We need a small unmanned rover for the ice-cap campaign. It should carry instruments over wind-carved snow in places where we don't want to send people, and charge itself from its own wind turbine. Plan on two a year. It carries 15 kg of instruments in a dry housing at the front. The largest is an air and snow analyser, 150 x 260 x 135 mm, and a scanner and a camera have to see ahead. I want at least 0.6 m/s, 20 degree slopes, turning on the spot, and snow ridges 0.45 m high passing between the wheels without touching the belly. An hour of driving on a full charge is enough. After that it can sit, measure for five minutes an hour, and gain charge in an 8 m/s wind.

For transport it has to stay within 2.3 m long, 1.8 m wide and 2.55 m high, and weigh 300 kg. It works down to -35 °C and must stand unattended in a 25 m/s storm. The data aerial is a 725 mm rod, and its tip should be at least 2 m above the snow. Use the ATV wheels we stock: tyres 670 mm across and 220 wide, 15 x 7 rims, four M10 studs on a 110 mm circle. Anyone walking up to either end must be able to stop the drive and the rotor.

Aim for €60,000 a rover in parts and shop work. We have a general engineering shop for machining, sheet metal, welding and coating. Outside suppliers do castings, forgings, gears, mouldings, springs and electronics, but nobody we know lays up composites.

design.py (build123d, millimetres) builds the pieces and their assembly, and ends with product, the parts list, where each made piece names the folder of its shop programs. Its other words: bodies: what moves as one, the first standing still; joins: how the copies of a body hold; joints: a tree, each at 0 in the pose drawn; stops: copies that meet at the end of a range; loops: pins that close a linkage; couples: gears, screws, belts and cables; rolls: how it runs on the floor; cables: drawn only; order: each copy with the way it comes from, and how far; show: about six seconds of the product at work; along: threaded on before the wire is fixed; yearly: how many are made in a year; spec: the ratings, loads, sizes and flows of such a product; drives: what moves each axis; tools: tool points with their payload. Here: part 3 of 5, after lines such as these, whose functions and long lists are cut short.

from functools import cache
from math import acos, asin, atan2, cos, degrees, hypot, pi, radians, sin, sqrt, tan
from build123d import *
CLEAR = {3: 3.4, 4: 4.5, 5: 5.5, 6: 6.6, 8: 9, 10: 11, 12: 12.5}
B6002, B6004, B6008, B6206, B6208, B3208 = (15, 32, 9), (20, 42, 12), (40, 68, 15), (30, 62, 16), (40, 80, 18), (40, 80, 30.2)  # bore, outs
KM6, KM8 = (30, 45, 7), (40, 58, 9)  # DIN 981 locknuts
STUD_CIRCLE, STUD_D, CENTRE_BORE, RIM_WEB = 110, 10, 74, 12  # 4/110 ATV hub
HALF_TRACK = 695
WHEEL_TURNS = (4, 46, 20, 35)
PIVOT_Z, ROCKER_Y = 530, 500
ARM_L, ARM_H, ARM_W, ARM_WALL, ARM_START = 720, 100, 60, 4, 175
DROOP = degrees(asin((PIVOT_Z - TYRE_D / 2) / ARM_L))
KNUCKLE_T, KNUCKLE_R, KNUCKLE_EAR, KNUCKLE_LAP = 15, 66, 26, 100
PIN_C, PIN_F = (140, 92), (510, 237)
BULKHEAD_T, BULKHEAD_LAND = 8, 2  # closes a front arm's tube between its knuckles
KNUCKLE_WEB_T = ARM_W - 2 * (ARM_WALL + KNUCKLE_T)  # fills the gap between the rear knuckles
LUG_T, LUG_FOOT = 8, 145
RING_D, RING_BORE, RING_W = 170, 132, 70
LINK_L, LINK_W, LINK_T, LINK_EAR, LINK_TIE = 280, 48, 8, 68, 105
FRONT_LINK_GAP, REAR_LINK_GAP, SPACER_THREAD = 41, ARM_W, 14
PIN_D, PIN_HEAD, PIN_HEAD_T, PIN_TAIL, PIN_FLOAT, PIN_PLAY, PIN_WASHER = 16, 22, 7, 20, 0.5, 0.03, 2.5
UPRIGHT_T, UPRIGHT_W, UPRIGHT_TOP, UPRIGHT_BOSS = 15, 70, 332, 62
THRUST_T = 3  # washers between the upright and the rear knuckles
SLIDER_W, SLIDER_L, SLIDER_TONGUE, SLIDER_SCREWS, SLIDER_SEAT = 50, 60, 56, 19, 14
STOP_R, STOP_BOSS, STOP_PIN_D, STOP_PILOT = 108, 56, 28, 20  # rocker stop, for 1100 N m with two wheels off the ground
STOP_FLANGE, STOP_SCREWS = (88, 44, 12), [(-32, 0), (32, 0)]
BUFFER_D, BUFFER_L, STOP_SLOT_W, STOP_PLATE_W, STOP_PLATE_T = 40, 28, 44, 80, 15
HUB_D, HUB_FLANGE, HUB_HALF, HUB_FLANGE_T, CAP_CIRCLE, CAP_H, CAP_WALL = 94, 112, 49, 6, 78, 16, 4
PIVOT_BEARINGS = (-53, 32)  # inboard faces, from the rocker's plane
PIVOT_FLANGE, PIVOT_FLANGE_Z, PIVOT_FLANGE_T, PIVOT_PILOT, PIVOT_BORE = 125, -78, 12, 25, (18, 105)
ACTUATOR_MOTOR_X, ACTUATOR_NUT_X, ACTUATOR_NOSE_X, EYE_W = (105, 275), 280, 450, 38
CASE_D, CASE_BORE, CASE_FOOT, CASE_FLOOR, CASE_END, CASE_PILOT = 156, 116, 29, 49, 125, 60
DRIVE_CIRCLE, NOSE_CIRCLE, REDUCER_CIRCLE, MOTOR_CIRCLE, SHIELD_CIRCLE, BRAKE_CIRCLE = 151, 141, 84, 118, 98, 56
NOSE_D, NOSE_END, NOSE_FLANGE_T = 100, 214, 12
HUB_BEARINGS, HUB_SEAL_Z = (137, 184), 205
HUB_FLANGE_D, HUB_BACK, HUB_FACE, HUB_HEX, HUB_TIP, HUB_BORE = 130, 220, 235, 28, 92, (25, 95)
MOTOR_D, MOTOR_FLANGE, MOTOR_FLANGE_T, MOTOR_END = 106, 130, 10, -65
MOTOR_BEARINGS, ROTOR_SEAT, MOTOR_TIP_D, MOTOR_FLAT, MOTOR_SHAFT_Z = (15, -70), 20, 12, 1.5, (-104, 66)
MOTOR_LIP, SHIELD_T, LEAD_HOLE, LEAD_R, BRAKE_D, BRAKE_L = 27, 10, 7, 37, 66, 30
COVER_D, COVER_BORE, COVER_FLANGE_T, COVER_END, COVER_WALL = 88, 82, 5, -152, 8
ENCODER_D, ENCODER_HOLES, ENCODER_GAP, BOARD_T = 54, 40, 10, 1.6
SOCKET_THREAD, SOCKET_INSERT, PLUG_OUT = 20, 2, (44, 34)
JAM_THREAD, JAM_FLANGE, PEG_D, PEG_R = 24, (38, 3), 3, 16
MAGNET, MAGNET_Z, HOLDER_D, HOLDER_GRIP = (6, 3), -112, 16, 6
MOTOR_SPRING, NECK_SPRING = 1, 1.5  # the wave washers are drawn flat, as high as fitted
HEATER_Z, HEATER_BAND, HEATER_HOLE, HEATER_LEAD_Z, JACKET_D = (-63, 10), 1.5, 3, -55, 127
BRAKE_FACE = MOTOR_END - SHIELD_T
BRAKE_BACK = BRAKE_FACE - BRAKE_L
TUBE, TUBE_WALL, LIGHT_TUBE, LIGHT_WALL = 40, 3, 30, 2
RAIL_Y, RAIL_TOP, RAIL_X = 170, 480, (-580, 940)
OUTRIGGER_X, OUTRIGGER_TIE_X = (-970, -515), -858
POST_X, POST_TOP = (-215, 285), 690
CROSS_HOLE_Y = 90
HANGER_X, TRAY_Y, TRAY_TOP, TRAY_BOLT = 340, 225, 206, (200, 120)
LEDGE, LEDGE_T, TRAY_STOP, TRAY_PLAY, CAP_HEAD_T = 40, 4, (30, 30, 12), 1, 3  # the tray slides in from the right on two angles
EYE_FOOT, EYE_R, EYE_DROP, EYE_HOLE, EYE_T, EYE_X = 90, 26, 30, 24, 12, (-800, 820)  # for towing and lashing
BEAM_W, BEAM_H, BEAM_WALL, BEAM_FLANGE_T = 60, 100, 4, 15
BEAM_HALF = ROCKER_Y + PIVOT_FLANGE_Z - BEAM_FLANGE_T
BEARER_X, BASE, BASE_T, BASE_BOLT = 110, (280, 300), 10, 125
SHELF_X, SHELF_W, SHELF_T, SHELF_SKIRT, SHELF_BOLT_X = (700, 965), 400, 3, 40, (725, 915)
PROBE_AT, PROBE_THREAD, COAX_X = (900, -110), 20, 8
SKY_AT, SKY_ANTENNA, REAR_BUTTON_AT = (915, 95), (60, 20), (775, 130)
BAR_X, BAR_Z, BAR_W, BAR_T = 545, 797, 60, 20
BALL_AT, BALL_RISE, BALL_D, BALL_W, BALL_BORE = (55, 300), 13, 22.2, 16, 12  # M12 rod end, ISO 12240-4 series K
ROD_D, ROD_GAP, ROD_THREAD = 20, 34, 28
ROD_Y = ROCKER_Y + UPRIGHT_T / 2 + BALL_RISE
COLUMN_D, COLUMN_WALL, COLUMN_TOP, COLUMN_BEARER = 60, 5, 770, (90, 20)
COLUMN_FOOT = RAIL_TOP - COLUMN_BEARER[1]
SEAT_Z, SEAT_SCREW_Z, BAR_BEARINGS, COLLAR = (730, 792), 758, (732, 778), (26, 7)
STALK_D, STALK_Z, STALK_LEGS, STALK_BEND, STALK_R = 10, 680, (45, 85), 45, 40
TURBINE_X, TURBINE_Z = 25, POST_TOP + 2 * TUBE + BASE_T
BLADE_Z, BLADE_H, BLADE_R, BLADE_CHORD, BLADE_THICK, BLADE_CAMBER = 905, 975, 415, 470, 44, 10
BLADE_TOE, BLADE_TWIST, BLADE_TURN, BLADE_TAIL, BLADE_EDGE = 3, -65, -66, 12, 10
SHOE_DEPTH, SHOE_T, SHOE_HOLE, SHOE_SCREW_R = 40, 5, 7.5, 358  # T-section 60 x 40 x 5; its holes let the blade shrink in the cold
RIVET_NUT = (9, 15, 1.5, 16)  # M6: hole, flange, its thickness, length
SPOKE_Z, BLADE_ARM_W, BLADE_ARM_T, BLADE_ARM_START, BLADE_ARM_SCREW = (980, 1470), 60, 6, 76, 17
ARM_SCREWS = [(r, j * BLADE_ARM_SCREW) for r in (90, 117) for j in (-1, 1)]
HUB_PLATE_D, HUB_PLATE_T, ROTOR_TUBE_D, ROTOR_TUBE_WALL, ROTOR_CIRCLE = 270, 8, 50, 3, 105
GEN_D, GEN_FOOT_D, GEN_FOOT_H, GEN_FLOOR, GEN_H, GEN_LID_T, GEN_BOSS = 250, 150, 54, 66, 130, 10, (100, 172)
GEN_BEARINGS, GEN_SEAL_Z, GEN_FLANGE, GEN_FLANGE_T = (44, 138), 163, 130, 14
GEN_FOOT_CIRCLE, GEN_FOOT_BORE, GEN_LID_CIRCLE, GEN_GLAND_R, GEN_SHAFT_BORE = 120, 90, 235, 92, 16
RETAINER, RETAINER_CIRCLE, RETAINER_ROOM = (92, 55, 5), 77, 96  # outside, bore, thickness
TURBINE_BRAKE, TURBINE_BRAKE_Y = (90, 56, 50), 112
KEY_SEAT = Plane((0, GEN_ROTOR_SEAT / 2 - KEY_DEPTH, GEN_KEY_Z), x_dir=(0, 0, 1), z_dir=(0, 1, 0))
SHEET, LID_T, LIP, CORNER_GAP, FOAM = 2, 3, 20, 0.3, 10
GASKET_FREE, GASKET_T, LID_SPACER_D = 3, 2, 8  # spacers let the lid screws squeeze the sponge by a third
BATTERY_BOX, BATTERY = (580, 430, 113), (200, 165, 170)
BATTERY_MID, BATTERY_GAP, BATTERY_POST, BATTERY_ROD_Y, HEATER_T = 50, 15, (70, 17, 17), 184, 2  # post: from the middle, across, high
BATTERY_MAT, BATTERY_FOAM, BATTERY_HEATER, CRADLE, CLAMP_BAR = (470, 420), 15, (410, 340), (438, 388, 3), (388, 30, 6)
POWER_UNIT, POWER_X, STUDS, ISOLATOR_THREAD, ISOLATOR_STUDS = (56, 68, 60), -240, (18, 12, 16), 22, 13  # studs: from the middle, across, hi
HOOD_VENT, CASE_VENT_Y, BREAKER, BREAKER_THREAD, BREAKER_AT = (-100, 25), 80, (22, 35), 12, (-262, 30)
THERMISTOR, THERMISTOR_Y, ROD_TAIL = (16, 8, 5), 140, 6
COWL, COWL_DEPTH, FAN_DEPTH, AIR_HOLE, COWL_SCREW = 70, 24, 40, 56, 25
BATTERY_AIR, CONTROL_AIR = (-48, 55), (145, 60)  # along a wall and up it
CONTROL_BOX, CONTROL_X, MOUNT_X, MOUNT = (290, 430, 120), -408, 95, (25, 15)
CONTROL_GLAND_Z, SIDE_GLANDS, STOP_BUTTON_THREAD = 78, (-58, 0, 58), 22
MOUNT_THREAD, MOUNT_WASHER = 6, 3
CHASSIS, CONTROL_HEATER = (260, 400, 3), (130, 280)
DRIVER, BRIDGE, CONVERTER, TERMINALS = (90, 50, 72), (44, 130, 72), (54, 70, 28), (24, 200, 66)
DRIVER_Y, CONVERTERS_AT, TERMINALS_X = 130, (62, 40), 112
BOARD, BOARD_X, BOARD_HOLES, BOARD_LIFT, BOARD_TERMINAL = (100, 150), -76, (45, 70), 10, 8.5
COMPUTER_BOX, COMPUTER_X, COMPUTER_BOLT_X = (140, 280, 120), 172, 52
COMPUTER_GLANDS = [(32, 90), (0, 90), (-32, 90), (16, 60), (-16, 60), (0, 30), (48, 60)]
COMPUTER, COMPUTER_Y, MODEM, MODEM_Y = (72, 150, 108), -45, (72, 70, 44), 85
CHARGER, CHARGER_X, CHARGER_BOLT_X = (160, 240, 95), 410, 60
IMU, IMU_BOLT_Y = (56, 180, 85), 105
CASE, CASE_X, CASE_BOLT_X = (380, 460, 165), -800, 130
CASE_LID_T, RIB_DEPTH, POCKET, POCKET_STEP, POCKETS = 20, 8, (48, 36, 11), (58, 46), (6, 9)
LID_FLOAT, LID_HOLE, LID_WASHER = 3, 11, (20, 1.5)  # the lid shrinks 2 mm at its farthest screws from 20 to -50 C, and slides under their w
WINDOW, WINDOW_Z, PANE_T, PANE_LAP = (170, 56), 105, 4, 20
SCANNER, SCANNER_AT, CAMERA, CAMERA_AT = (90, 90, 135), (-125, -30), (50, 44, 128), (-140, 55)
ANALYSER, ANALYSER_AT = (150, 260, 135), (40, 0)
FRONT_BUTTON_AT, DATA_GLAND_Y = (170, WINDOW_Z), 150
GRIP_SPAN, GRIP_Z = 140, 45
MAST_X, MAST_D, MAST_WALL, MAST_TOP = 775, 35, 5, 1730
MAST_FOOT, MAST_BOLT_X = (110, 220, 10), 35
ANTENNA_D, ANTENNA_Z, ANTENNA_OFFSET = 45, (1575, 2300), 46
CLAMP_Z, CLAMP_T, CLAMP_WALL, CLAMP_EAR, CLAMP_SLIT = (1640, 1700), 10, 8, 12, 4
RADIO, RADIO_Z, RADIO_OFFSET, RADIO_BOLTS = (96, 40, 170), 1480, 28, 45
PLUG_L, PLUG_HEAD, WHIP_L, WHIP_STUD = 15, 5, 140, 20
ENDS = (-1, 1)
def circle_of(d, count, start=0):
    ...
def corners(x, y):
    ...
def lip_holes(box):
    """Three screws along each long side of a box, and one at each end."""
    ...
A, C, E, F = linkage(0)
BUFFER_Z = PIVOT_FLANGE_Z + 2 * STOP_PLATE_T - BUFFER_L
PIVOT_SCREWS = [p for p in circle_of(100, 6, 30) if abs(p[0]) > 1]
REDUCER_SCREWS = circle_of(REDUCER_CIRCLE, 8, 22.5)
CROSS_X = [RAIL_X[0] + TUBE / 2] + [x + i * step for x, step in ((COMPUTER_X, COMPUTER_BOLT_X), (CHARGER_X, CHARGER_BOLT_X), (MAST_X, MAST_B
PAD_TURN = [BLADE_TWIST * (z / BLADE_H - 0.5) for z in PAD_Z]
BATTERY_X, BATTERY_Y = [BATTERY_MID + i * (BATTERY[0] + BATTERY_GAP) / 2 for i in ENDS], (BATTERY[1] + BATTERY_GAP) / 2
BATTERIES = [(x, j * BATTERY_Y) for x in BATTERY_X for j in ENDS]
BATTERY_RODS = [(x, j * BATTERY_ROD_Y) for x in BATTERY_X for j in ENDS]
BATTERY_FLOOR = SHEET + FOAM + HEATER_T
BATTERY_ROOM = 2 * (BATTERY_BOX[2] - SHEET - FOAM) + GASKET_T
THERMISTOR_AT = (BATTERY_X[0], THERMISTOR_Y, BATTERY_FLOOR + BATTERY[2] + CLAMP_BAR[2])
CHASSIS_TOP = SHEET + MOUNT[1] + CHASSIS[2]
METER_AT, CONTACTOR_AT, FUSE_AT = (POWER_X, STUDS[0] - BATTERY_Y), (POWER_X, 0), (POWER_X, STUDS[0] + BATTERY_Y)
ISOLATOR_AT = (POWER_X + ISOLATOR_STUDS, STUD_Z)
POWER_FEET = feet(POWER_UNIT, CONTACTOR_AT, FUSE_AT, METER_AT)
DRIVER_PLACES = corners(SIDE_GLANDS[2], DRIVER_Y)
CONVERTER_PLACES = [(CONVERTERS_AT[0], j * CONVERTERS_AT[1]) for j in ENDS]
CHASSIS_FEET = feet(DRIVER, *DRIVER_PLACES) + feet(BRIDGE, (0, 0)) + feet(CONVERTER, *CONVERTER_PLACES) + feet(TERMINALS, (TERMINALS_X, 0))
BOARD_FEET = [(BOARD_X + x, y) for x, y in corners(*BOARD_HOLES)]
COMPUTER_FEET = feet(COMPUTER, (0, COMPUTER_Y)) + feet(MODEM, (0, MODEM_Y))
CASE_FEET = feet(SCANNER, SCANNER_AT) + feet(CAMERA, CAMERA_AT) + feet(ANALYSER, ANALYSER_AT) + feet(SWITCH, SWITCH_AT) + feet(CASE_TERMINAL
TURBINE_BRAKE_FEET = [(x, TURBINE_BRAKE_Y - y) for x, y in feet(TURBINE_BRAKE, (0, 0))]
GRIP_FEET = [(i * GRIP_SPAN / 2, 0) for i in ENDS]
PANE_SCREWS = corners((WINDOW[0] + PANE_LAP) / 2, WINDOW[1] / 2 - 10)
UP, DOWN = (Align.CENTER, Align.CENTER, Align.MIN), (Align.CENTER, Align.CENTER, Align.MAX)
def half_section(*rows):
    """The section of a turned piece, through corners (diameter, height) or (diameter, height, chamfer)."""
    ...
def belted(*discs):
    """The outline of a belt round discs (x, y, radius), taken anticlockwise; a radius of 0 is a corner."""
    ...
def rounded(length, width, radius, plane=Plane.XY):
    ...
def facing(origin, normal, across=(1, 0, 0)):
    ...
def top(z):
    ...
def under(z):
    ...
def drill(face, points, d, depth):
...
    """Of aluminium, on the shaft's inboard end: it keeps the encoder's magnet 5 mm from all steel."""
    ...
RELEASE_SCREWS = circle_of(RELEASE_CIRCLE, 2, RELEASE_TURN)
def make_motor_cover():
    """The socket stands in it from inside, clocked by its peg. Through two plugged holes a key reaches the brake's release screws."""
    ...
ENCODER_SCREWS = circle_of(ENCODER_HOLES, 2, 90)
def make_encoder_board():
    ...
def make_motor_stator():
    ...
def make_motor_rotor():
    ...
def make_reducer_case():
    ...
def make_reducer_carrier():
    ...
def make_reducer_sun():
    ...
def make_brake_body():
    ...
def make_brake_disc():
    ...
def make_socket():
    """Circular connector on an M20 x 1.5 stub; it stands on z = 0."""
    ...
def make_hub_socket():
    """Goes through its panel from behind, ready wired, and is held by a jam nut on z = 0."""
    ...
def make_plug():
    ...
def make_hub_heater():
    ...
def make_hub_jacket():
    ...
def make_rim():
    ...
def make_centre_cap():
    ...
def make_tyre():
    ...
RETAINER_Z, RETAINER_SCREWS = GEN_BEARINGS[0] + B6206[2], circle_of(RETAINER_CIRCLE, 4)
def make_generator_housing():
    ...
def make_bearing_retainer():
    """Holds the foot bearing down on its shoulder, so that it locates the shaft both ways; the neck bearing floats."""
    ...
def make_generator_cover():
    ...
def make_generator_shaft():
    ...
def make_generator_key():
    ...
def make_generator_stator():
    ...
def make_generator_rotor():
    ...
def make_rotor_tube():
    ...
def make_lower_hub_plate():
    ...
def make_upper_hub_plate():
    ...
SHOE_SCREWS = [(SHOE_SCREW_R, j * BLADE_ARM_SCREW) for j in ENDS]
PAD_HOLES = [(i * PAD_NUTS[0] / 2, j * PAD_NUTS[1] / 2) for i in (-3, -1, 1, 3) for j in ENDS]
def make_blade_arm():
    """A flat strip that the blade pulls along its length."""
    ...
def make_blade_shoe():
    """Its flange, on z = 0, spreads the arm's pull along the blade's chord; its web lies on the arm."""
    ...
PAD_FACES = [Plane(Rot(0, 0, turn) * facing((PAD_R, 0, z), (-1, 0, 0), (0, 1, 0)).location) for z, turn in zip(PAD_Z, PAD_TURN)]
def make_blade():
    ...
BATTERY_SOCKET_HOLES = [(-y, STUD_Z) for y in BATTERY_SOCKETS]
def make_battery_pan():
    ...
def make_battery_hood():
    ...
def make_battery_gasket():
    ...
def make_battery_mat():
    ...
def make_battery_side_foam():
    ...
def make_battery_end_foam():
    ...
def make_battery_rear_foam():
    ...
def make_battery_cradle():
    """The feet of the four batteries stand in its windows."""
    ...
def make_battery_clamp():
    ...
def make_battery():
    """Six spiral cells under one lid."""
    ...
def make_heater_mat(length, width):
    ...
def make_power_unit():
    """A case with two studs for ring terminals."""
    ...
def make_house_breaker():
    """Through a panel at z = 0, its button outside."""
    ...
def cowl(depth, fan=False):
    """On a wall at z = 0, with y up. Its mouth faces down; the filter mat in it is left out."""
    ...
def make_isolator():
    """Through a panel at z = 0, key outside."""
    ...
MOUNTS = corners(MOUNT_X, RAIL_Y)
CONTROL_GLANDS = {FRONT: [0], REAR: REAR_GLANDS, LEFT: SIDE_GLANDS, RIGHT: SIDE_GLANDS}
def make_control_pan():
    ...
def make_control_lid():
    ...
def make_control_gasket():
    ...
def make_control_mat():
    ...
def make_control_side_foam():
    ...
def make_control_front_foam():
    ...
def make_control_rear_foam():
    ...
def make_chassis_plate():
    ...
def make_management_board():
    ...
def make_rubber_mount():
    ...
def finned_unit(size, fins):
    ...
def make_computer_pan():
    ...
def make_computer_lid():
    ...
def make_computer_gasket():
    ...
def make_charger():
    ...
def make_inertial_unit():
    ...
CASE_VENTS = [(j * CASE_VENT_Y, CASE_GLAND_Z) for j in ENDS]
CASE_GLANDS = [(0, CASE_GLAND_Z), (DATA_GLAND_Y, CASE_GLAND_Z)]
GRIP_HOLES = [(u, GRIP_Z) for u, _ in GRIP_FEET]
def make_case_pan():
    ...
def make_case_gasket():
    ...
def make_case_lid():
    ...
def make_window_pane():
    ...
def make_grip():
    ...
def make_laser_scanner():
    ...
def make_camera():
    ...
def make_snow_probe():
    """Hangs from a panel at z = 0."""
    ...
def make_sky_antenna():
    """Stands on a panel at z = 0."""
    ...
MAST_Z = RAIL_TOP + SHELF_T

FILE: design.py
def make_mast_foot():
    return plate(*MAST_FOOT, 10, (MAST_BOLTS, CLEAR[6]), (CENTRE, MAST_D + 0.3))


def make_mast():
    with BuildPart() as mast:
        add(round_tube(MAST_D, MAST_WALL, MAST_TOP - MAST_Z))
        drill(facing((0, MAST_D / 2, RADIO_Z - MAST_Z), (0, 1, 0)), [(0, -RADIO_BOLTS), (0, RADIO_BOLTS)], CLEAR[6], MAST_D)
    return mast.part


def make_mast_plug():
    spigot = MAST_D - 2 * MAST_WALL - 0.3
    with BuildPart() as plug:
        revolve(half_section((0, -PLUG_L), (spigot, -PLUG_L, 1), (spigot, 0), (MAST_D, 0), (MAST_D, PLUG_HEAD, 1), (0, PLUG_HEAD)), Axis.Z)
        drill(top(PLUG_HEAD), CENTRE, 8, PLUG_HEAD + PLUG_L)  # tapped M8
    return plug.part


CLAMP_BOLTS = (-MAST_D / 2 - 12, ANTENNA_OFFSET + ANTENNA_D / 2 + 12)


CLAMP_BORES = {(0, 0): MAST_D + 0.1, (ANTENNA_OFFSET, 0): ANTENNA_D + 0.1}


def clamp_outline():
    x0, x1 = CLAMP_BOLTS[0] - 8, CLAMP_BOLTS[1] + 8
    with BuildSketch() as outline:
        add(belted((0, 0, MAST_D / 2 + CLAMP_WALL), (ANTENNA_OFFSET, 0, ANTENNA_D / 2 + CLAMP_WALL)))
        add(rounded(x1 - x0, 2 * CLAMP_EAR, 2, Plane(origin=((x0 + x1) / 2, 0))))
    return outline.sketch


def make_antenna_clamp():
    """Two slit collars in one: round the mast, at its origin, and round the antenna."""
    with BuildPart() as clamp:
        extrude(clamp_outline(), CLAMP_T)
        for centre, d in CLAMP_BORES.items():
            drill(top(CLAMP_T), [centre], d, CLAMP_T)
        for x in CLAMP_BOLTS:
            block((30, CLAMP_SLIT, CLAMP_T), (x, 0, 0), Mode.SUBTRACT)
        ear = facing((0, -CLAMP_EAR, CLAMP_T / 2), (0, -1, 0))
        drill(ear, [(x, 0) for x in CLAMP_BOLTS], CLEAR[5], CLAMP_EAR)
        drill(ear, [(x, 0) for x in CLAMP_BOLTS], 5, 2 * CLAMP_EAR)  # tapped M5
    return clamp.part


def make_antenna():
    with BuildPart() as antenna:
        revolve(half_section((0, 0), (ANTENNA_D, 0, 2), (ANTENNA_D, ANTENNA_Z[1] - ANTENNA_Z[0], 8), (0, ANTENNA_Z[1] - ANTENNA_Z[0])), Axis.Z)
    return antenna.part


def make_radio():
    """Its back lies on z = 0, and y is up."""
    with BuildPart() as radio:
        extrude(rounded(RADIO[0], RADIO[2], 8, Plane(origin=(RADIO_OFFSET, 0))), RADIO[1])
        chamfer(radio.edges().group_by(Axis.Z)[-1], 4)
        drill(under(0), [(0, -RADIO_BOLTS), (0, RADIO_BOLTS)], 6, 14)
    return radio.part


def make_whip():
    with BuildPart() as whip:
        revolve(half_section((0, -WHIP_STUD), (8, -WHIP_STUD, 0.6), (8, 0), (20, 0), (20, 30), (13, 45), (10, WHIP_L, 3), (0, WHIP_L)), Axis.Z)
    return whip.part


def make_weather_sensor():
    with BuildPart() as sensor:
        revolve(half_section((STALK_D, -12), (18, -12), (28, 2), (28, 22, 7), (0, 22), (0, 2), (STALK_D, 2)), Axis.Z)
    return sensor.part


# ================================================================ places; sides count left, right and corners left front, left rear, right front, right rear
def place(origin, normal, across=(1, 0, 0)):
    return facing(origin, normal, across).location


def at(frames, *spots):
    """Each of these spots in each of these frames."""
    return [frame * spot for frame in frames for spot in spots]


def heads_up(points, z):
    return [Pos(x, y, z) for x, y in points]


def heads_down(points, z):
    return [Pos(x, y, z) * FLIP for x, y in points]


def outward(point, z):
    return [Pos(*point, z), Pos(*point, -z) * FLIP]


def cheeks(gap, thickness):
    return [Pos(0, 0, gap / 2), Pos(0, 0, -gap / 2 - thickness)]


def tube_ends(tubes, length):
    return at(tubes, *[place((i * length / 2, 0, 0), (i, 0, 0), (0, 1, 0)) for i in ENDS])


FLIP, ACROSS, ERECT = Rot(180, 0, 0), Rot(0, 0, 90), Rot(0, 90, 0)
CORNERS = [(side, end) for side in ENDS for end in ENDS]
REACH = (ARM_L * cos(radians(DROOP)), ARM_L * sin(radians(DROOP)))
LINK_ANGLE = degrees(atan2(A[1] - C[1], -C[0]))
D = (-C[0], C[1])
RAIL_Z, TOP_Z, TRAY_Z = RAIL_TOP - TUBE / 2, POST_TOP + TUBE / 2, TRAY_TOP - LIGHT_TUBE / 2


def on_rocker(side, point=(0, 0)):
    return Vector(point[0], side * ROCKER_Y, PIVOT_Z + point[1])


def pins(point):
    """A frame on each rocker at this point, with z outward."""
    return [place(on_rocker(side, point), (0, side, 0)) for side in ENDS]


RAILS = [Pos(sum(RAIL_X) / 2, j * RAIL_Y, RAIL_Z) for j in ENDS]
OUTRIGGERS = [Pos(sum(OUTRIGGER_X) / 2, j * RAIL_Y, RAIL_Z - TUBE) for j in ENDS]
HANGERS = [(i * HANGER_X, j * RAIL_Y) for j in ENDS for i in ENDS]
LEDGES = [Pos(i * LEDGE_X, 0, LEDGE_Z) * Rot(0, 0, 90 * i) for i in ENDS]
TRAY_LOCKS = [(i * TRAY_HALF, j * RAIL_Y) for j in ENDS for i in ENDS]
TOW_EYES = [place((x, j * RAIL_Y - EYE_T / 2, RAIL_TOP - n * TUBE), (0, 1, 0)) for j in ENDS for x, n in zip(EYE_X, (2, 1))]
TOP_RAILS = [Pos(sum(POST_X) / 2, j * RAIL_Y, TOP_Z) for j in ENDS]
TURBINE_BEARERS = [Pos(TURBINE_X + i * BEARER_X, 0, TOP_Z + TUBE) * ACROSS for i in ENDS]
TRAY_RAILS = [place((0, j * TRAY_Y, TRAY_Z), (0, j, 0)) for j in ENDS]
TUBE_CAPS = tube_ends(RAILS, RAIL_L) + tube_ends(OUTRIGGERS, OUTRIGGER_L) + tube_ends(TOP_RAILS, TOP_RAIL_L) + tube_ends(TURBINE_BEARERS, BEARER_L)
BOLT_SLEEVES = (at(RAILS, *[Pos(x, 0, -TUBE / 2) for x in RAIL_HOLES]) + at(OUTRIGGERS, *[Pos(x, 0, -TUBE / 2) for x in OUTRIGGER_HOLES])
                + [Pos(x, j * CROSS_HOLE_Y, RAIL_TOP - TUBE) for x in CROSS_X[1:] for j in ENDS])
ROCKERS = [place(on_rocker(side), (0, -1, 0)) for side in ENDS]
PIVOTS = pins((0, 0))
ARMS = [place(on_rocker(side), (0, -end, 0), (end * REACH[0], 0, -REACH[1])) for side, end in CORNERS]
FRONT_ARMS, REAR_ARMS = ARMS[::2], ARMS[1::2]
FRONT_LINKS = at(ROCKERS, Pos(*C) * Rot(0, 0, LINK_ANGLE))
REAR_LINKS = at(ROCKERS, Pos(*D) * Rot(0, 0, 180 - LINK_ANGLE))
SLIDERS = at(ROCKERS, Pos(*A), Pos(*A) * FLIP)
ACTUATORS = [place(on_rocker(side, F), (E[0] - F[0], 0, E[1] - F[1]), (0, 1, 0)) for side in ENDS]
DRIVES = [place(on_rocker(side, (end * REACH[0], -REACH[1])), (0, side, 0), (-end * REACH[0], 0, REACH[1])) for side, end in CORNERS]
HUBS = [drive * Rot(0, 0, turn) for drive, turn in zip(DRIVES, WHEEL_TURNS)]
WHEELS = at(HUBS, Pos(0, 0, HALF_TRACK - ROCKER_Y))
SOCKETS = at(DRIVES, Pos(0, 0, COVER_END) * FLIP)
PIN_PLACES = {"Link pin": [p for three in zip(pins(A), pins(D), pins(F)) for p in three], "Knuckle pin": pins(C), "Actuator pin": pins(E)}
PIN_TAILS = [frame * Pos(0, 0, -PIN_GRIPS[name] / 2 - PIN_FLOAT) * FLIP for name, frames in PIN_PLACES.items() for frame in frames]
BALLS = at(pins(BALL_AT), Pos(0, 0, ROD_Y - ROCKER_Y)) + [Pos(BAR_X, side * ROD_Y, BAR_Z + BAR_T + BALL_RISE) * Rot(0, 0, 180) for side in ENDS]
STALK = Pos(BAR_X + COLUMN_D / 2, 0, STALK_Z) * Rot(90, 0, 0)
STALK_TIP = STALK * place(stalk_path() @ 1, stalk_path() % 1, (0, 0, 1))
GENERATOR = Pos(TURBINE_X, 0, TURBINE_Z)
HUB_PLATES = [Pos(TURBINE_X, 0, z) * Rot(0, 0, BLADE_TURN + turn) for z, turn in zip(SPOKE_Z, PAD_TURN)]
SPINDLE = GENERATOR * Rot(0, 0, BLADE_TURN + PAD_TURN[0])
THIRDS = [Rot(0, 0, 120 * k) for k in range(3)]
BLADES = at([Pos(TURBINE_X, 0, BLADE_Z) * Rot(0, 0, BLADE_TURN)], *THIRDS)
BLADE_ARMS = at(HUB_PLATES, *THIRDS)
PADS = at(BLADES, *[face.location for face in PAD_FACES])
RIVET_NUTS = at(PADS, *heads_up(PAD_HOLES, 0))
BATTERY_PAN, CONTROL_PAN = Pos(0, 0, TRAY_TOP), Pos(CONTROL_X, 0, RAIL_TOP)
COMPUTER_PAN, CASE_PAN = Pos(COMPUTER_X, 0, RAIL_TOP), Pos(CASE_X, 0, RAIL_TOP - TUBE)
CHASSIS_PLATE = CONTROL_PAN * Pos(0, 0, CHASSIS_TOP)
ISOLATOR = BATTERY_PAN * wall(BATTERY_BOX, RIGHT).location * Pos(-ISOLATOR_AT[0], ISOLATOR_AT[1])
HOUSE_BREAKER = BATTERY_PAN * wall(BATTERY_BOX, RIGHT).location * Pos(-BREAKER_AT[0], BREAKER_AT[1])
CASE_FRONT = CASE_PAN * wall(CASE, FRONT).location
LIDS = [(BATTERY_PAN, BATTERY_BOX), (CONTROL_PAN, CONTROL_BOX), (COMPUTER_PAN, COMPUTER_BOX), (CASE_PAN, CASE)]
BATTERY_PORTS = at([BATTERY_PAN * wall(BATTERY_BOX, FRONT).location], *heads_up(BATTERY_SOCKET_HOLES, 0))
BATTERY_HOOD = BATTERY_PAN * Pos(0, 0, 2 * BATTERY_BOX[2] + GASKET_T) * FLIP
CONTROL_WALLS = {way: [CONTROL_PAN * wall(CONTROL_BOX, way).location * Pos(u, CONTROL_GLAND_Z) for u in row] for way, row in CONTROL_GLANDS.items()}
CONTROL_PORTS = [port for row in CONTROL_WALLS.values() for port in row]
COMPUTER_PORTS = at([COMPUTER_PAN * wall(COMPUTER_BOX, RIGHT).location], *heads_up(COMPUTER_GLANDS, 0))
CASE_PORTS = at([CASE_PAN * wall(CASE, REAR).location], *heads_up(CASE_GLANDS, 0))
GLANDS = CONTROL_PORTS + COMPUTER_PORTS + CASE_PORTS
VENTS = [BATTERY_HOOD * wall(BATTERY_BOX, FRONT).location * Pos(*HOOD_VENT)] + at([CASE_PAN * wall(CASE, REAR).location], *heads_up(CASE_VENTS, 0))
FAN, *COWLS = ([CONTROL_PAN * wall(CONTROL_BOX, way).location * Pos(*CONTROL_AIR) for way in (FRONT, REAR)]
               + [half * wall(BATTERY_BOX, REAR).location * Pos(*BATTERY_AIR) * Rot(0, 0, turn) for half, turn in ((BATTERY_PAN, 0), (BATTERY_HOOD, 180))])
STOP_BUTTONS = [(CASE_FRONT * Pos(*FRONT_BUTTON_AT), SHEET), (Pos(*REAR_BUTTON_AT, MAST_Z) * ACROSS, SHELF_T)]
GENERATOR_GLAND = GENERATOR * Pos(GEN_GLAND_R, 0, GEN_FOOT_H) * FLIP
MAST_GLAND = Pos(MAST_X, 0, RAIL_TOP) * FLIP
FLOOR_NUTS = (at([BATTERY_PAN], *heads_down(BATTERY_RODS, 0), *heads_up(corners(*TRAY_BOLT), SHEET))  # each is drawn onto its sheet by its screw or rod
              + at([COMPUTER_PAN], *heads_up(corners(COMPUTER_BOLT_X, CROSS_HOLE_Y), SHEET)) + at([CASE_PAN], *heads_up(corners(CASE_BOLT_X, RAIL_Y), SHEET)))
UNIT_SCREWS = (at([BATTERY_PAN], *heads_down(POWER_FEET, 0)) + at([CHASSIS_PLATE], *heads_down(CHASSIS_FEET, -CHASSIS[2]))
               + at([COMPUTER_PAN], *heads_down(COMPUTER_FEET, 0)) + at([CASE_PAN], *heads_down(CASE_FEET, 0)))
FRAME_SCREWS = (at([CONTROL_PAN], *heads_down(MOUNTS, -TUBE - MOUNT_WASHER)) + at([COMPUTER_PAN], *heads_down(corners(COMPUTER_BOLT_X, CROSS_HOLE_Y), -TUBE))
                + at([CASE_PAN], *heads_down(corners(CASE_BOLT_X, RAIL_Y), -TUBE)) + at([Pos(CHARGER_X, 0, RAIL_TOP)], *heads_down(corners(CHARGER_BOLT_X, CROSS_HOLE_Y), -TUBE)))
MAST = Pos(MAST_X, 0, 0)
CLAMP_SCREWS = [MAST * place((x, -CLAMP_EAR, z + CLAMP_T / 2), (0, -1, 0)) for z in CLAMP_Z for x in CLAMP_BOLTS]
RADIO_BACK = MAST * place((0, -MAST_D / 2, RADIO_Z), (0, -1, 0))
REAR_NUTS = heads_down(SHELF_BOLTS + [(MAST_X + x, y) for x, y in MAST_BOLTS], RAIL_TOP - TUBE)


def copies(piece, places):
    return [spot * piece for spot in places]


if __name__ == "__main__":
    assembly = Compound(children=[
        *copies(make_rail(), RAILS),  # Rail
        *copies(make_outrigger(), OUTRIGGERS),  # Outrigger

        *copies(make_cross_tube(), at([Pos(x, 0, RAIL_Z) for x in CROSS_X] + [Pos(OUTRIGGER_TIE_X, 0, RAIL_Z - TUBE)] + [Pos(x, 0, TOP_Z) for x in POST_X], ACROSS)),  # Cross tube
        *copies(make_post(), [Pos(x, j * RAIL_Y, (RAIL_TOP + POST_TOP) / 2) * ERECT for j in ENDS for x in POST_X]),  # Post
        *copies(make_top_rail(), TOP_RAILS),  # Top rail
        *copies(make_turbine_bearer(), TURBINE_BEARERS),  # Turbine bearer
        *copies(tube_cap(TUBE, TUBE_WALL), TUBE_CAPS),  # Tube cap
        *copies(make_hanger(), at(heads_up(HANGERS, (RAIL_TOP - TUBE + LEDGE_Z) / 2), ERECT)),  # Hanger
        *copies(make_tray_ledge(), LEDGES),  # Tray ledge
        *copies(make_tray_stop(), [place((i * (LEDGE_X - (LEDGE + LEDGE_T) / 2), -LEDGE_L / 2, TRAY_Z), (0, 1, 0)) for i in ENDS]),  # Tray stop
        *copies(make_tow_eye(), TOW_EYES),  # Tow eye
        *copies(make_tray_rail(), TRAY_RAILS),  # Tray rail
        *copies(tube_cap(LIGHT_TUBE, LIGHT_WALL), tube_ends(TRAY_RAILS, TRAY_L)),  # Tray cap
        *copies(make_tray_rung(), [Pos(k * TRAY_BOLT[0], 0, TRAY_Z) * ACROSS for k in (-1, 0, 1)]),  # Tray rung
        *copies(make_end_rung(), [Pos(i * TRAY_HALF, 0, TRAY_Z) * ACROSS for i in ENDS]),  # End rung
        *copies(make_bolt_sleeve(), BOLT_SLEEVES),  # Bolt sleeve
        *copies(make_base_sleeve(), at([GENERATOR], *heads_up(corners(BEARER_X, BASE_BOLT), -BASE_T - TUBE))),  # Base sleeve
        *copies(make_tray_sleeve(), at([BATTERY_PAN], *heads_up(corners(*TRAY_BOLT) + TRAY_LOCKS, -LIGHT_TUBE)) + at(TRAY_RAILS, *heads_up(GRIP_FEET, -LIGHT_TUBE / 2))),  # Tray sleeve
        *copies(make_grip(), at(TRAY_RAILS, Pos(0, 0, LIGHT_TUBE / 2))),  # Tray grip
        Pos(0, 0, PIVOT_Z) * ACROSS * make_pivot_beam(),  # Pivot beam-1
        *copies(make_beam_flange(), [place((0, j * (BEAM_HALF + BEAM_FLANGE_T / 2) + BEAM_FLANGE_T / 2, PIVOT_Z), (0, -1, 0)) for j in ENDS]),  # Beam flange
        *copies(make_stop_plate(), [rocker * Pos(0, 0, -side * (PIVOT_FLANGE_Z + (n + 0.5) * STOP_PLATE_T) - STOP_PLATE_T / 2) for rocker, side in zip(ROCKERS, ENDS) for n in range(2)]),  # Stop plate
        Pos(BAR_X, 0, COLUMN_FOOT) * ACROSS * make_column_bearer(),  # Column bearer-1
        Pos(BAR_X, 0, COLUMN_FOOT) * make_column(),  # Column-1
        STALK * make_sensor_stalk(),  # Sensor stalk-1
        STALK_TIP * make_weather_sensor(),  # Weather sensor-1
        Pos(0, 0, RAIL_TOP) * make_shelf(),  # Shelf-1
        *copies(make_cap_screw(6, 55), heads_up(SHELF_BOLTS, MAST_Z)),  # Shelf screw
        Pos(*PROBE_AT, RAIL_TOP) * make_snow_probe(),  # Snow probe-1
        Pos(*PROBE_AT, MAST_Z) * make_thin_nut(PROBE_THREAD, 24, 6),  # Probe nut-1
        Pos(*SKY_AT, MAST_Z) * make_sky_antenna(),  # Positioning antenna-1
        Pos(*SKY_AT, RAIL_TOP) * FLIP * make_thin_nut(PROBE_THREAD, 24, 6),  # Antenna nut-1

        *copies(make_pivot_shaft(), PIVOTS),  # Pivot shaft
        *copies(make_cap_screw(10, 25), at(PIVOTS, *heads_up(PIVOT_SCREWS, PIVOT_FLANGE_Z + PIVOT_FLANGE_T))),  # Pivot screw
        *copies(make_inner_ring(B3208), at(PIVOTS, Pos(0, 0, PIVOT_BEARINGS[0]))),  # Root bearing inner
        *copies(make_outer_ring(B3208), at(PIVOTS, Pos(0, 0, PIVOT_BEARINGS[0]))),  # Root bearing outer
        *copies(make_inner_ring(B6008), at(PIVOTS, Pos(0, 0, PIVOT_BEARINGS[1]))),  # Pivot bearing inner
        *copies(make_outer_ring(B6008), at(PIVOTS, Pos(0, 0, PIVOT_BEARINGS[1]))),  # Pivot bearing outer
        *copies(make_pivot_spacer(), at(PIVOTS, Pos(0, 0, PIVOT_BEARINGS[0] + B3208[2]))),  # Pivot spacer
        *copies(make_locknut(KM8), at(PIVOTS, Pos(0, 0, PIVOT_BEARINGS[1] + B6008[2]))),  # Pivot locknut
        *copies(make_rocker_hub(), PIVOTS),  # Rocker hub
        *copies(make_rocker_sleeve(), at(PIVOTS, Pos(0, 0, UPRIGHT_T / 2))),  # Rocker sleeve
        *copies(make_rocker_cap(), at(PIVOTS, Pos(0, 0, HUB_HALF))),  # Rocker cap
        *copies(make_cap_screw(5, 16), at(PIVOTS, *heads_up(circle_of(CAP_CIRCLE, 6), HUB_HALF + HUB_FLANGE_T))),  # Cap screw
        *copies(make_upright(), at(ROCKERS, Pos(0, 0, -UPRIGHT_T / 2))),  # Upright
        *copies(make_thrust_washer(), at(ROCKERS, *cheeks(UPRIGHT_T, THRUST_T))),  # Thrust washer
        *copies(make_stop_pin(), at(pins((0, STOP_R)), Pos(0, 0, -UPRIGHT_T / 2))),  # Stop pin
        *copies(make_stop_buffer(), at(pins((0, STOP_R)), Pos(0, 0, BUFFER_Z))),  # Stop buffer
        *copies(make_cap_screw(10, 25), at(pins((0, STOP_R)), *heads_up(STOP_SCREWS, UPRIGHT_T / 2))),  # Stop screw
        *copies(make_slider_half(), SLIDERS),  # Slider half
        *copies(make_cap_screw(5, 25), at(SLIDERS, Pos(0, SLIDER_SCREWS, SLIDER_SEAT))),  # Slider screw
        *copies(make_arm_tube(), ARMS),  # Arm tube
        *copies(make_hub_ring(), at(ARMS, Pos(ARM_L, 0))),  # Hub ring
        *copies(make_front_knuckle(), at(FRONT_ARMS, *cheeks(ARM_W, KNUCKLE_T))),  # Front knuckle
        *copies(make_rear_knuckle(), at(REAR_ARMS, *cheeks(KNUCKLE_WEB_T, KNUCKLE_T))),  # Rear knuckle
        *copies(make_arm_bulkhead(), at(FRONT_ARMS, Plane.YZ.offset(ARM_START - BULKHEAD_T).location)),  # Arm bulkhead
        *copies(make_knuckle_web(), at(REAR_ARMS, Pos(0, 0, -KNUCKLE_WEB_T / 2))),  # Knuckle web
        *copies(make_actuator_lug(), at(FRONT_ARMS, *cheeks(ARM_W, LUG_T))),  # Actuator lug
        *copies(make_pivot_bush(), [arm * spot for arm, (_, end) in zip(ARMS, CORNERS) for spot in outward((0, 0), ARM_W / 2 + (KNUCKLE_T if end < 0 else -ARM_WALL))]),  # Pivot bush
        *copies(make_knuckle_bush(), at(REAR_ARMS, *outward(PIN_C, ARM_W / 2 - ARM_WALL))),  # Knuckle bush
        *copies(make_front_link(), at(FRONT_LINKS, *cheeks(FRONT_LINK_GAP, LINK_T))),  # Front link
        *copies(make_link_bush(), at(FRONT_LINKS, *outward((0, 0), FRONT_LINK_GAP / 2 + LINK_T), *outward((LINK_L, 0), FRONT_LINK_GAP / 2 + LINK_T))),  # Link bush
        *copies(make_front_link_spacer(), at(FRONT_LINKS, Pos(LINK_TIE, 0))),  # Front link spacer
        *copies(make_button_screw(6, 20), at(FRONT_LINKS, *outward((LINK_TIE, 0), FRONT_LINK_GAP / 2 + LINK_T))),  # Front link screw
        *copies(make_rear_link(), at(REAR_LINKS, *cheeks(REAR_LINK_GAP, LINK_T))),  # Rear link
        *copies(make_rear_link_spacer(), at(REAR_LINKS, Pos(LINK_TIE, 0))),  # Rear link spacer
        *copies(make_button_screw(6, 20), at(REAR_LINKS, *outward((LINK_TIE, 0), REAR_LINK_GAP / 2 + LINK_T))),  # Rear link screw
        *copies(make_link_pin(), at(PIN_PLACES["Link pin"], Pos(0, 0, PIN_GRIPS["Link pin"] / 2))),  # Link pin
        *copies(make_knuckle_pin(), at(PIN_PLACES["Knuckle pin"], Pos(0, 0, PIN_GRIPS["Knuckle pin"] / 2))),  # Knuckle pin
        *copies(make_actuator_pin(), at(PIN_PLACES["Actuator pin"], Pos(0, 0, PIN_GRIPS["Actuator pin"] / 2))),  # Actuator pin
        *copies(sleeve(24, 13, PIN_WASHER, 0.1), PIN_TAILS),  # Pin washer
        *copies(make_lock_nut(12), at(PIN_TAILS, Pos(0, 0, PIN_WASHER))),  # Pin nut
        *copies(make_actuator_case(), ACTUATORS),  # Actuator case
        *copies(make_actuator_rod(), ACTUATORS),  # Actuator rod
        *copies(make_link_bush(), at(pins(E), *outward((0, 0), EYE_W / 2))),  # Eye bush

        Pos(BAR_X, 0, BAR_Z) * ACROSS * make_balance_bar(),  # Balance bar-1
        Pos(BAR_X, 0, COLUMN_TOP) * make_bar_seat(),  # Bar seat-1
        *copies(make_button_screw(5, 12), at([Pos(BAR_X, 0, SEAT_SCREW_Z)], *[face.location for face in SEAT_SCREWS])),  # Seat screw
        *copies(make_inner_ring(B6004), [Pos(BAR_X, 0, z) for z in BAR_BEARINGS]),  # Bar bearing inner
        *copies(make_outer_ring(B6004), [Pos(BAR_X, 0, z) for z in BAR_BEARINGS]),  # Bar bearing outer
        Pos(BAR_X, 0, BAR_Z + BAR_T) * make_bar_axle(),  # Bar axle-1
        *copies(make_bar_collar(), [Pos(BAR_X, 0, z - COLLAR[1]) for z in (BAR_BEARINGS[0], BAR_Z)]),  # Bar collar
        Pos(BAR_X, 0, BAR_BEARINGS[0] + B6004[2]) * make_bar_spacer(),  # Bar spacer-1
        Pos(BAR_X, 0, BAR_BEARINGS[0] - COLLAR[1]) * FLIP * make_lock_nut(16),  # Axle nut-1
        *copies(make_balance_rod(), at(BALLS[:2], Pos(ROD_GAP, 0) * ERECT)),  # Balance rod
        *copies(make_rod_end(), BALLS),  # Rod end
        *copies(make_rod_end_ball(), BALLS),  # Rod end ball
        *copies(make_thin_nut(12, 18, 6), at(BALLS, Pos(ROD_GAP - 6, 0) * ERECT)),  # Rod nut
        *copies(make_ball_spacer(), at(BALLS, Pos(0, 0, -BALL_RISE))),  # Ball spacer
        *copies(make_cap_screw(12, 55), at(BALLS[:2], Pos(0, 0, BALL_W / 2))),  # Upright bolt
        *copies(make_cap_screw(12, 60), at(BALLS[2:], Pos(0, 0, BALL_W / 2))),  # Bar bolt
        *copies(make_lock_nut(12), [ball * Pos(0, 0, -BALL_RISE - t) * FLIP for ball, t in zip(BALLS, (UPRIGHT_T, UPRIGHT_T, BAR_T, BAR_T))]),  # Ball nut

        *copies(make_gear_case(), DRIVES),  # Gear case
        *copies(make_cap_screw(8, 85), at(DRIVES, *heads_down(circle_of(DRIVE_CIRCLE, 6, 30), -RING_W / 2))),  # Drive screw
        *copies(make_reducer_case(), DRIVES),  # Reducer case
        *copies(make_reducer_carrier(), HUBS),  # Reducer carrier
        *copies(make_reducer_sun(), DRIVES),  # Reducer sun
        *copies(make_cap_screw(8, 25), at(DRIVES, *heads_down(REDUCER_SCREWS, CASE_FOOT + 9))),  # Reducer screw
        *copies(make_hub_nose(), DRIVES),  # Hub nose
        *copies(make_cap_screw(6, 25), at(DRIVES, *heads_up(circle_of(NOSE_CIRCLE, 6), CASE_END + NOSE_FLANGE_T))),  # Nose screw
        *copies(make_inner_ring(B6208), at(DRIVES, *[Pos(0, 0, z) for z in HUB_BEARINGS])),  # Hub bearing inner
        *copies(make_outer_ring(B6208), at(DRIVES, *[Pos(0, 0, z) for z in HUB_BEARINGS])),  # Hub bearing outer
        *copies(make_seal(), at(DRIVES, Pos(0, 0, HUB_SEAL_Z))),  # Hub seal
        *copies(make_hub_shaft(), HUBS),  # Hub shaft
        *copies(make_hub_spacer(), at(DRIVES, Pos(0, 0, HUB_BEARINGS[0] + B6208[2]))),  # Hub spacer
        *copies(make_locknut(KM8), at(DRIVES, Pos(0, 0, HUB_BEARINGS[0]) * FLIP)),  # Hub locknut
        *copies(make_hub_heater(), at(DRIVES, Pos(0, 0, HEATER_Z[0]))),  # Hub heater
        *copies(make_hub_jacket(), at(DRIVES, Pos(0, 0, BRAKE_FACE))),  # Hub jacket
        *copies(make_motor_housing(), DRIVES),  # Motor housing
        *copies(make_cap_screw(5, 20), at(DRIVES, *heads_down(circle_of(MOTOR_CIRCLE, 4), CASE_FOOT - MOTOR_FLANGE_T))),  # Motor screw
        *copies(make_motor_stator(), DRIVES),  # Motor stator
        *copies(make_motor_rotor(), DRIVES),  # Motor rotor
        *copies(make_motor_shaft(), DRIVES),  # Motor shaft
        *copies(make_inner_ring(B6002), at(DRIVES, *[Pos(0, 0, z) for z in MOTOR_BEARINGS])),  # Motor bearing inner
        *copies(make_outer_ring(B6002), at(DRIVES, *[Pos(0, 0, z) for z in MOTOR_BEARINGS])),  # Motor bearing outer
        *copies(make_end_shield(), DRIVES),  # End shield
        *copies(sleeve(B6002[1] - 0.5, MOTOR_LIP, MOTOR_SPRING, 0.1), at(DRIVES, Pos(0, 0, MOTOR_BEARINGS[1] - MOTOR_SPRING))),  # Motor spring
        *copies(make_brake_body(), DRIVES),  # Brake body
        *copies(make_brake_disc(), DRIVES),  # Brake disc
        *copies(make_cap_screw(4, 40), at(DRIVES, *heads_down(circle_of(BRAKE_CIRCLE, 3, 180), BRAKE_BACK))),  # Brake screw
        *copies(make_magnet_holder(), DRIVES),  # Magnet holder
        *copies(Cylinder(MAGNET[0] / 2, MAGNET[1], align=UP), at(DRIVES, Pos(0, 0, MAGNET_Z))),  # Encoder magnet
        *copies(make_encoder_board(), at(DRIVES, Pos(0, 0, BRAKE_BACK - ENCODER_GAP - BOARD_T))),  # Encoder board
        *copies(sleeve(6, 3.2, ENCODER_GAP, 0.1), at(DRIVES, *heads_down(ENCODER_SCREWS, BRAKE_BACK)) + at([CHASSIS_PLATE], *heads_up(BOARD_FEET, 0))),  # Board spacer
        *copies(make_cap_screw(3, 20), at(DRIVES, *heads_down(ENCODER_SCREWS, BRAKE_BACK - ENCODER_GAP - BOARD_T))),  # Encoder screw
        *copies(make_motor_cover(), DRIVES),  # Motor cover
        *copies(make_cap_screw(4, 25), at(DRIVES, *heads_down(circle_of(SHIELD_CIRCLE, 4, 45), BRAKE_FACE - COVER_FLANGE_T))),  # Cover screw
        *copies(make_button_screw(6, 8), at(DRIVES, *heads_down(RELEASE_SCREWS, COVER_END))),  # Release plug
        *copies(make_hub_socket(), SOCKETS),  # Hub socket
        *copies(make_thin_nut(JAM_THREAD, 30, 5), SOCKETS),  # Jam nut
        *copies(make_plug(), SOCKETS),  # Hub plug
        *copies(make_stud(STUD_D, 35), at(HUBS, *heads_up(circle_of(STUD_CIRCLE, 4, 45), HUB_FACE + 22))),  # Wheel stud
        *copies(make_rim(), WHEELS),  # Rim
        *copies(make_tyre(), WHEELS),  # Tyre
        *copies(make_centre_cap(), WHEELS),  # Centre cap
        *copies(make_wheel_nut(), at(HUBS, *heads_up(circle_of(STUD_CIRCLE, 4, 45), HUB_FACE + RIM_WEB))),  # Wheel nut

        GENERATOR * Pos(0, 0, -BASE_T) * make_turbine_base(),  # Turbine base-1
        *copies(make_cap_screw(8, 50), at([GENERATOR], *heads_down(corners(BEARER_X, BASE_BOLT), -BASE_T - TUBE))),  # Base screw
        GENERATOR * Pos(0, TURBINE_BRAKE_Y, -BASE_T) * FLIP * finned_unit(TURBINE_BRAKE, 0),  # Turbine brake-1
        *copies(make_button_screw(4, 16), at([GENERATOR], *heads_up(TURBINE_BRAKE_FEET, 0))),  # Turbine brake screw
        GENERATOR * make_generator_housing(),  # Generator housing-1
        *copies(make_cap_screw(10, 30), at([GENERATOR], *heads_down(circle_of(GEN_FOOT_CIRCLE, 4, 45), -BASE_T))),  # Foot screw
        GENERATOR * make_generator_cover(),  # Generator cover-1
        *copies(make_cap_screw(6, 25), at([GENERATOR], *heads_up(circle_of(GEN_LID_CIRCLE, 6), GEN_H + GEN_LID_T))),  # Generator screw
        GENERATOR * make_generator_stator(),  # Generator stator-1
        SPINDLE * make_generator_rotor(),  # Generator rotor-1
        SPINDLE * KEY_SEAT.location * make_generator_key(),  # Generator key-1
        SPINDLE * make_generator_shaft(),  # Generator shaft-1
        GENERATOR * Pos(0, 0, GEN_BEARINGS[0]) * make_inner_ring(B6206),  # Foot bearing inner-1
        GENERATOR * Pos(0, 0, GEN_BEARINGS[0]) * make_outer_ring(B6206),  # Foot bearing outer-1
        GENERATOR * Pos(0, 0, RETAINER_Z) * make_bearing_retainer(),  # Bearing retainer-1
        *copies(make_cap_screw(5, 16), at([GENERATOR], *heads_up(RETAINER_SCREWS, RETAINER_Z + RETAINER[2]))),  # Retainer screw
        GENERATOR * Pos(0, 0, GEN_BEARINGS[0]) * FLIP * make_locknut(KM6),  # Generator locknut-1
        GENERATOR * Pos(0, 0, GEN_BEARINGS[1]) * make_inner_ring(B6208),  # Neck bearing inner-1
        GENERATOR * Pos(0, 0, GEN_BEARINGS[1]) * make_outer_ring(B6208),  # Neck bearing outer-1
        GENERATOR * Pos(0, 0, GEN_BEARINGS[1] + B6208[2]) * sleeve(B6208[1] - 1, B6208[1] - 8, NECK_SPRING, 0.1),  # Neck spring-1
        GENERATOR * Pos(0, 0, GEN_SEAL_Z) * make_seal(),  # Generator seal-1
        HUB_PLATES[0] * Pos(0, 0, -HUB_PLATE_T) * make_lower_hub_plate(),  # Lower hub plate-1
        HUB_PLATES[1] * Pos(0, 0, -HUB_PLATE_T) * make_upper_hub_plate(),  # Upper hub plate-1
        HUB_PLATES[0] * Pos(0, 0, -HUB_PLATE_T) * make_rotor_tube(),  # Rotor tube-1
        *copies(make_cap_screw(8, 20), at(HUB_PLATES[:1], *heads_up(circle_of(ROTOR_CIRCLE, 6, 30), 0))),  # Rotor screw
        *copies(make_blade_arm(), BLADE_ARMS),  # Blade arm
        *copies(make_cap_screw(6, 25), at(BLADE_ARMS, *heads_up(ARM_SCREWS, BLADE_ARM_T))),  # Arm screw
        *copies(make_lock_nut(6), at(BLADE_ARMS, *heads_down(ARM_SCREWS, -HUB_PLATE_T))),  # Arm nut
        *copies(make_blade(), BLADES),  # Blade
        *copies(make_rivet_nut(), RIVET_NUTS),  # Rivet nut
        *copies(make_blade_shoe(), at(PADS, Pos(0, 0, RIVET_NUT[2]))),  # Blade shoe
        *copies(make_cap_screw(6, 20), at(RIVET_NUTS, Pos(0, 0, RIVET_NUT[2] + SHOE_T))),  # Blade screw
        *copies(make_cap_screw(8, 25), at(BLADE_ARMS, *heads_up(SHOE_SCREWS, BLADE_ARM_T + SHOE_T))),  # Shoe screw
        *copies(make_lock_nut(8), at(BLADE_ARMS, *heads_down(SHOE_SCREWS, 0))),  # Shoe nut

        BATTERY_PAN * make_battery_pan(),  # Battery pan-1
        BATTERY_PAN * Pos(0, 0, BATTERY_BOX[2]) * make_battery_gasket(),  # Battery gasket-1
        BATTERY_HOOD * make_battery_hood(),  # Battery hood-1
        *copies(make_button_screw(6, 40), at([BATTERY_PAN], *heads_down(corners(*TRAY_BOLT), -LIGHT_TUBE)) + at(TRAY_RAILS, *heads_down(GRIP_FEET, -LIGHT_TUBE / 2))),  # Tray screw
        *copies(make_button_screw(6, 45), heads_down(TRAY_LOCKS, LEDGE_Z)),  # Ledge screw
        *copies(make_lock_nut(6), heads_up(TRAY_LOCKS, TRAY_TOP)),  # Ledge nut
        *copies(make_battery_mat(), [BATTERY_PAN * Pos(BATTERY_MID, 0, z) for z in (SHEET, SHEET + FOAM + BATTERY_ROOM)]),  # Battery mat
        *copies(make_battery_side_foam(), [BATTERY_PAN * place((BATTERY_MID, j * BATTERY_MAT[1] / 2, BATTERY_BOX[2] + GASKET_T / 2), (0, -j, 0)) for j in ENDS]),  # Battery side foam
        BATTERY_PAN * place((BATTERY_MID - BATTERY_MAT[0] / 2, 0, BATTERY_BOX[2] + GASKET_T / 2), (1, 0, 0), (0, 1, 0)) * make_battery_end_foam(),  # Battery end foam-1
        BATTERY_PAN * place((BATTERY_MID + BATTERY_MAT[0] / 2, 0, BATTERY_BOX[2] + GASKET_T / 2), (-1, 0, 0), (0, -1, 0)) * make_battery_rear_foam(),  # Battery rear foam-1
        BATTERY_PAN * Pos(BATTERY_MID, 0, SHEET + FOAM) * make_heater_mat(*BATTERY_HEATER),  # Battery heater-1
        *copies(make_battery(), at([BATTERY_PAN], *heads_up(BATTERIES, BATTERY_FLOOR))),  # Battery
        BATTERY_PAN * Pos(BATTERY_MID, 0, BATTERY_FLOOR) * make_battery_cradle(),  # Battery cradle-1
        BATTERY_PAN * Pos(*THERMISTOR_AT) * plate(*THERMISTOR, 2),  # Thermistor-1
        *copies(make_stud(6, 210), at([BATTERY_PAN], *heads_up(BATTERY_RODS, 210 - ROD_TAIL))),  # Battery rod
        *copies(make_battery_clamp(), [BATTERY_PAN * Pos(x, 0, BATTERY_FLOOR + BATTERY[2]) * ACROSS for x in BATTERY_X]),  # Battery clamp
        *copies(make_lock_nut(6), at([BATTERY_PAN], *heads_up(BATTERY_RODS, BATTERY_FLOOR + CRADLE[2]), *heads_up(BATTERY_RODS, BATTERY_FLOOR + BATTERY[2] + CLAMP_BAR[2]))),  # Battery nut
        BATTERY_PAN * Pos(*CONTACTOR_AT, SHEET) * make_power_unit(),  # Contactor-1
        BATTERY_PAN * Pos(*FUSE_AT, SHEET) * make_power_unit(),  # Main fuse-1
        BATTERY_PAN * Pos(*METER_AT, SHEET) * make_power_unit(),  # Power meter-1
        HOUSE_BREAKER * make_house_breaker(),  # House breaker-1
        HOUSE_BREAKER * make_thin_nut(BREAKER_THREAD, 15, 4),  # Breaker nut-1
        *copies(make_socket(), BATTERY_PORTS[:2]),  # Power socket
        *copies(make_plug(), at(BATTERY_PORTS[:2], ACROSS)),  # Power plug
        BATTERY_PORTS[2] * make_socket(),  # House socket-1
        BATTERY_PORTS[2] * ACROSS * make_plug(),  # House plug-1

        *copies(make_thin_nut(SOCKET_THREAD, 24, 6), at(BATTERY_PORTS, Pos(0, 0, -SHEET) * FLIP)),  # Socket nut
        ISOLATOR * make_isolator(),  # Isolator-1
        ISOLATOR * make_thin_nut(ISOLATOR_THREAD, 28, 6),  # Isolator nut-1

        CONTROL_PAN * make_control_pan(),  # Control pan-1
        CONTROL_PAN * Pos(0, 0, CONTROL_BOX[2]) * make_control_gasket(),  # Control gasket-1
        CONTROL_PAN * Pos(0, 0, CONTROL_BOX[2] + GASKET_T) * make_control_lid(),  # Control lid-1
        *copies(make_control_mat(), [CONTROL_PAN * Pos(0, 0, z) for z in (SHEET, CONTROL_BOX[2] + GASKET_T - FOAM)]),  # Control mat
        *copies(make_control_side_foam(), [CONTROL_PAN * wall(CONTROL_BOX, way).location * Pos(0, CONTROL_BOX[2] / 2, -SHEET - FOAM) for way in (LEFT, RIGHT)]),  # Control side foam
        CONTROL_PAN * wall(CONTROL_BOX, FRONT).location * Pos(0, CONTROL_BOX[2] / 2, -SHEET - FOAM) * make_control_front_foam(),  # Control front foam-1
        CONTROL_PAN * wall(CONTROL_BOX, REAR).location * Pos(0, CONTROL_BOX[2] / 2, -SHEET - FOAM) * make_control_rear_foam(),  # Control rear foam-1
        *copies(make_rubber_mount(), at([CONTROL_PAN], *heads_up(MOUNTS, SHEET))),  # Rubber mount
        *copies(sleeve(17, 6.4, MOUNT_WASHER, 0.1), at([CONTROL_PAN], *heads_down(MOUNTS, -TUBE))),  # Mount washer
        CHASSIS_PLATE * Pos(0, 0, -CHASSIS[2]) * make_chassis_plate(),  # Chassis plate-1
        CHASSIS_PLATE * Pos(0, 0, -MOUNT[1] - CHASSIS[2] + FOAM) * make_heater_mat(*CONTROL_HEATER),  # Control heater-1
        *copies(make_button_screw(6, 8), at([CHASSIS_PLATE], *heads_up(MOUNTS, 0))),  # Chassis screw
        *copies(finned_unit(DRIVER, 4), at([CHASSIS_PLATE], *heads_up(DRIVER_PLACES, 0))),  # Motor driver
        CHASSIS_PLATE * finned_unit(BRIDGE, 8),  # Actuator bridge-1
        CHASSIS_PLATE * Pos(*CONVERTER_PLACES[0]) * finned_unit(CONVERTER, 4),  # Converter 24 V-1
        CHASSIS_PLATE * Pos(*CONVERTER_PLACES[1]) * finned_unit(CONVERTER, 4),  # Converter 12 V-1
        CHASSIS_PLATE * Pos(TERMINALS_X, 0) * finned_unit(TERMINALS, 0),  # Terminal block-1
        CHASSIS_PLATE * Pos(BOARD_X, 0, BOARD_LIFT) * make_management_board(),  # Management board-1
        *copies(make_cap_screw(3, 16), at([CHASSIS_PLATE], *heads_up(BOARD_FEET, BOARD_LIFT + BOARD_T))),  # Board screw
        FAN * cowl(FAN_DEPTH, fan=True),  # Fan-1

        COMPUTER_PAN * make_computer_pan(),  # Computer pan-1
        COMPUTER_PAN * Pos(0, 0, COMPUTER_BOX[2]) * make_computer_gasket(),  # Computer gasket-1
        COMPUTER_PAN * Pos(0, 0, COMPUTER_BOX[2] + GASKET_T) * make_computer_lid(),  # Computer lid-1
        COMPUTER_PAN * Pos(0, COMPUTER_Y, SHEET) * finned_unit(COMPUTER, 9),  # Computer-1
        COMPUTER_PAN * Pos(0, MODEM_Y, SHEET) * finned_unit(MODEM, 0),  # Satellite modem-1
        Pos(CHARGER_X, 0, RAIL_TOP) * make_charger(),  # Charge controller-1
        Pos(0, 0, PIVOT_Z + BEAM_H / 2) * make_inertial_unit(),  # Inertial unit-1
        *copies(make_cap_screw(4, 10), [Pos(0, j * IMU_BOLT_Y, PIVOT_Z + BEAM_H / 2 + 5) for j in ENDS]),  # Inertial screw

        CASE_PAN * make_case_pan(),  # Case pan-1
        CASE_PAN * Pos(0, 0, CASE[2]) * make_case_gasket(),  # Case gasket-1
        CASE_PAN * Pos(0, 0, CASE[2] + GASKET_T) * make_case_lid(),  # Case lid-1
        *copies(sleeve(LID_SPACER_D, 5.3, GASKET_T + CASE_LID_T, 0.1), at([CASE_PAN], *heads_up(lip_holes(CASE), CASE[2]))),  # Case spacer
        *copies(sleeve(LID_WASHER[0], 5.3, LID_WASHER[1], 0.1), at([CASE_PAN], *heads_up(lip_holes(CASE), CASE[2] + GASKET_T + CASE_LID_T))),  # Case washer
        *copies(make_button_screw(5, 30), at([CASE_PAN], *heads_up(lip_holes(CASE), CASE[2] + GASKET_T + CASE_LID_T + LID_WASHER[1]))),  # Case screw
        CASE_FRONT * Pos(0, WINDOW_Z, -SHEET - PANE_T) * make_window_pane(),  # Window pane-1
        *copies(make_button_screw(5, 16), at([CASE_FRONT * Pos(0, WINDOW_Z)], *heads_up(PANE_SCREWS, 0))),  # Pane screw
        *copies(make_lock_nut(5), at([CASE_FRONT * Pos(0, WINDOW_Z)], *heads_down(PANE_SCREWS, -SHEET - PANE_T))),  # Pane nut
        CASE_FRONT * Pos(0, GRIP_Z) * make_grip(),  # Case grip-1
        *copies(make_button_screw(6, 12), at([CASE_FRONT], *heads_down(GRIP_HOLES, -SHEET))),  # Grip screw
        CASE_PAN * Pos(*SCANNER_AT, SHEET) * make_laser_scanner(),  # Laser scanner-1
        CASE_PAN * Pos(*CAMERA_AT, SHEET) * make_camera(),  # Camera-1
        CASE_PAN * Pos(*ANALYSER_AT, SHEET) * finned_unit(ANALYSER, 0),  # Analyser-1
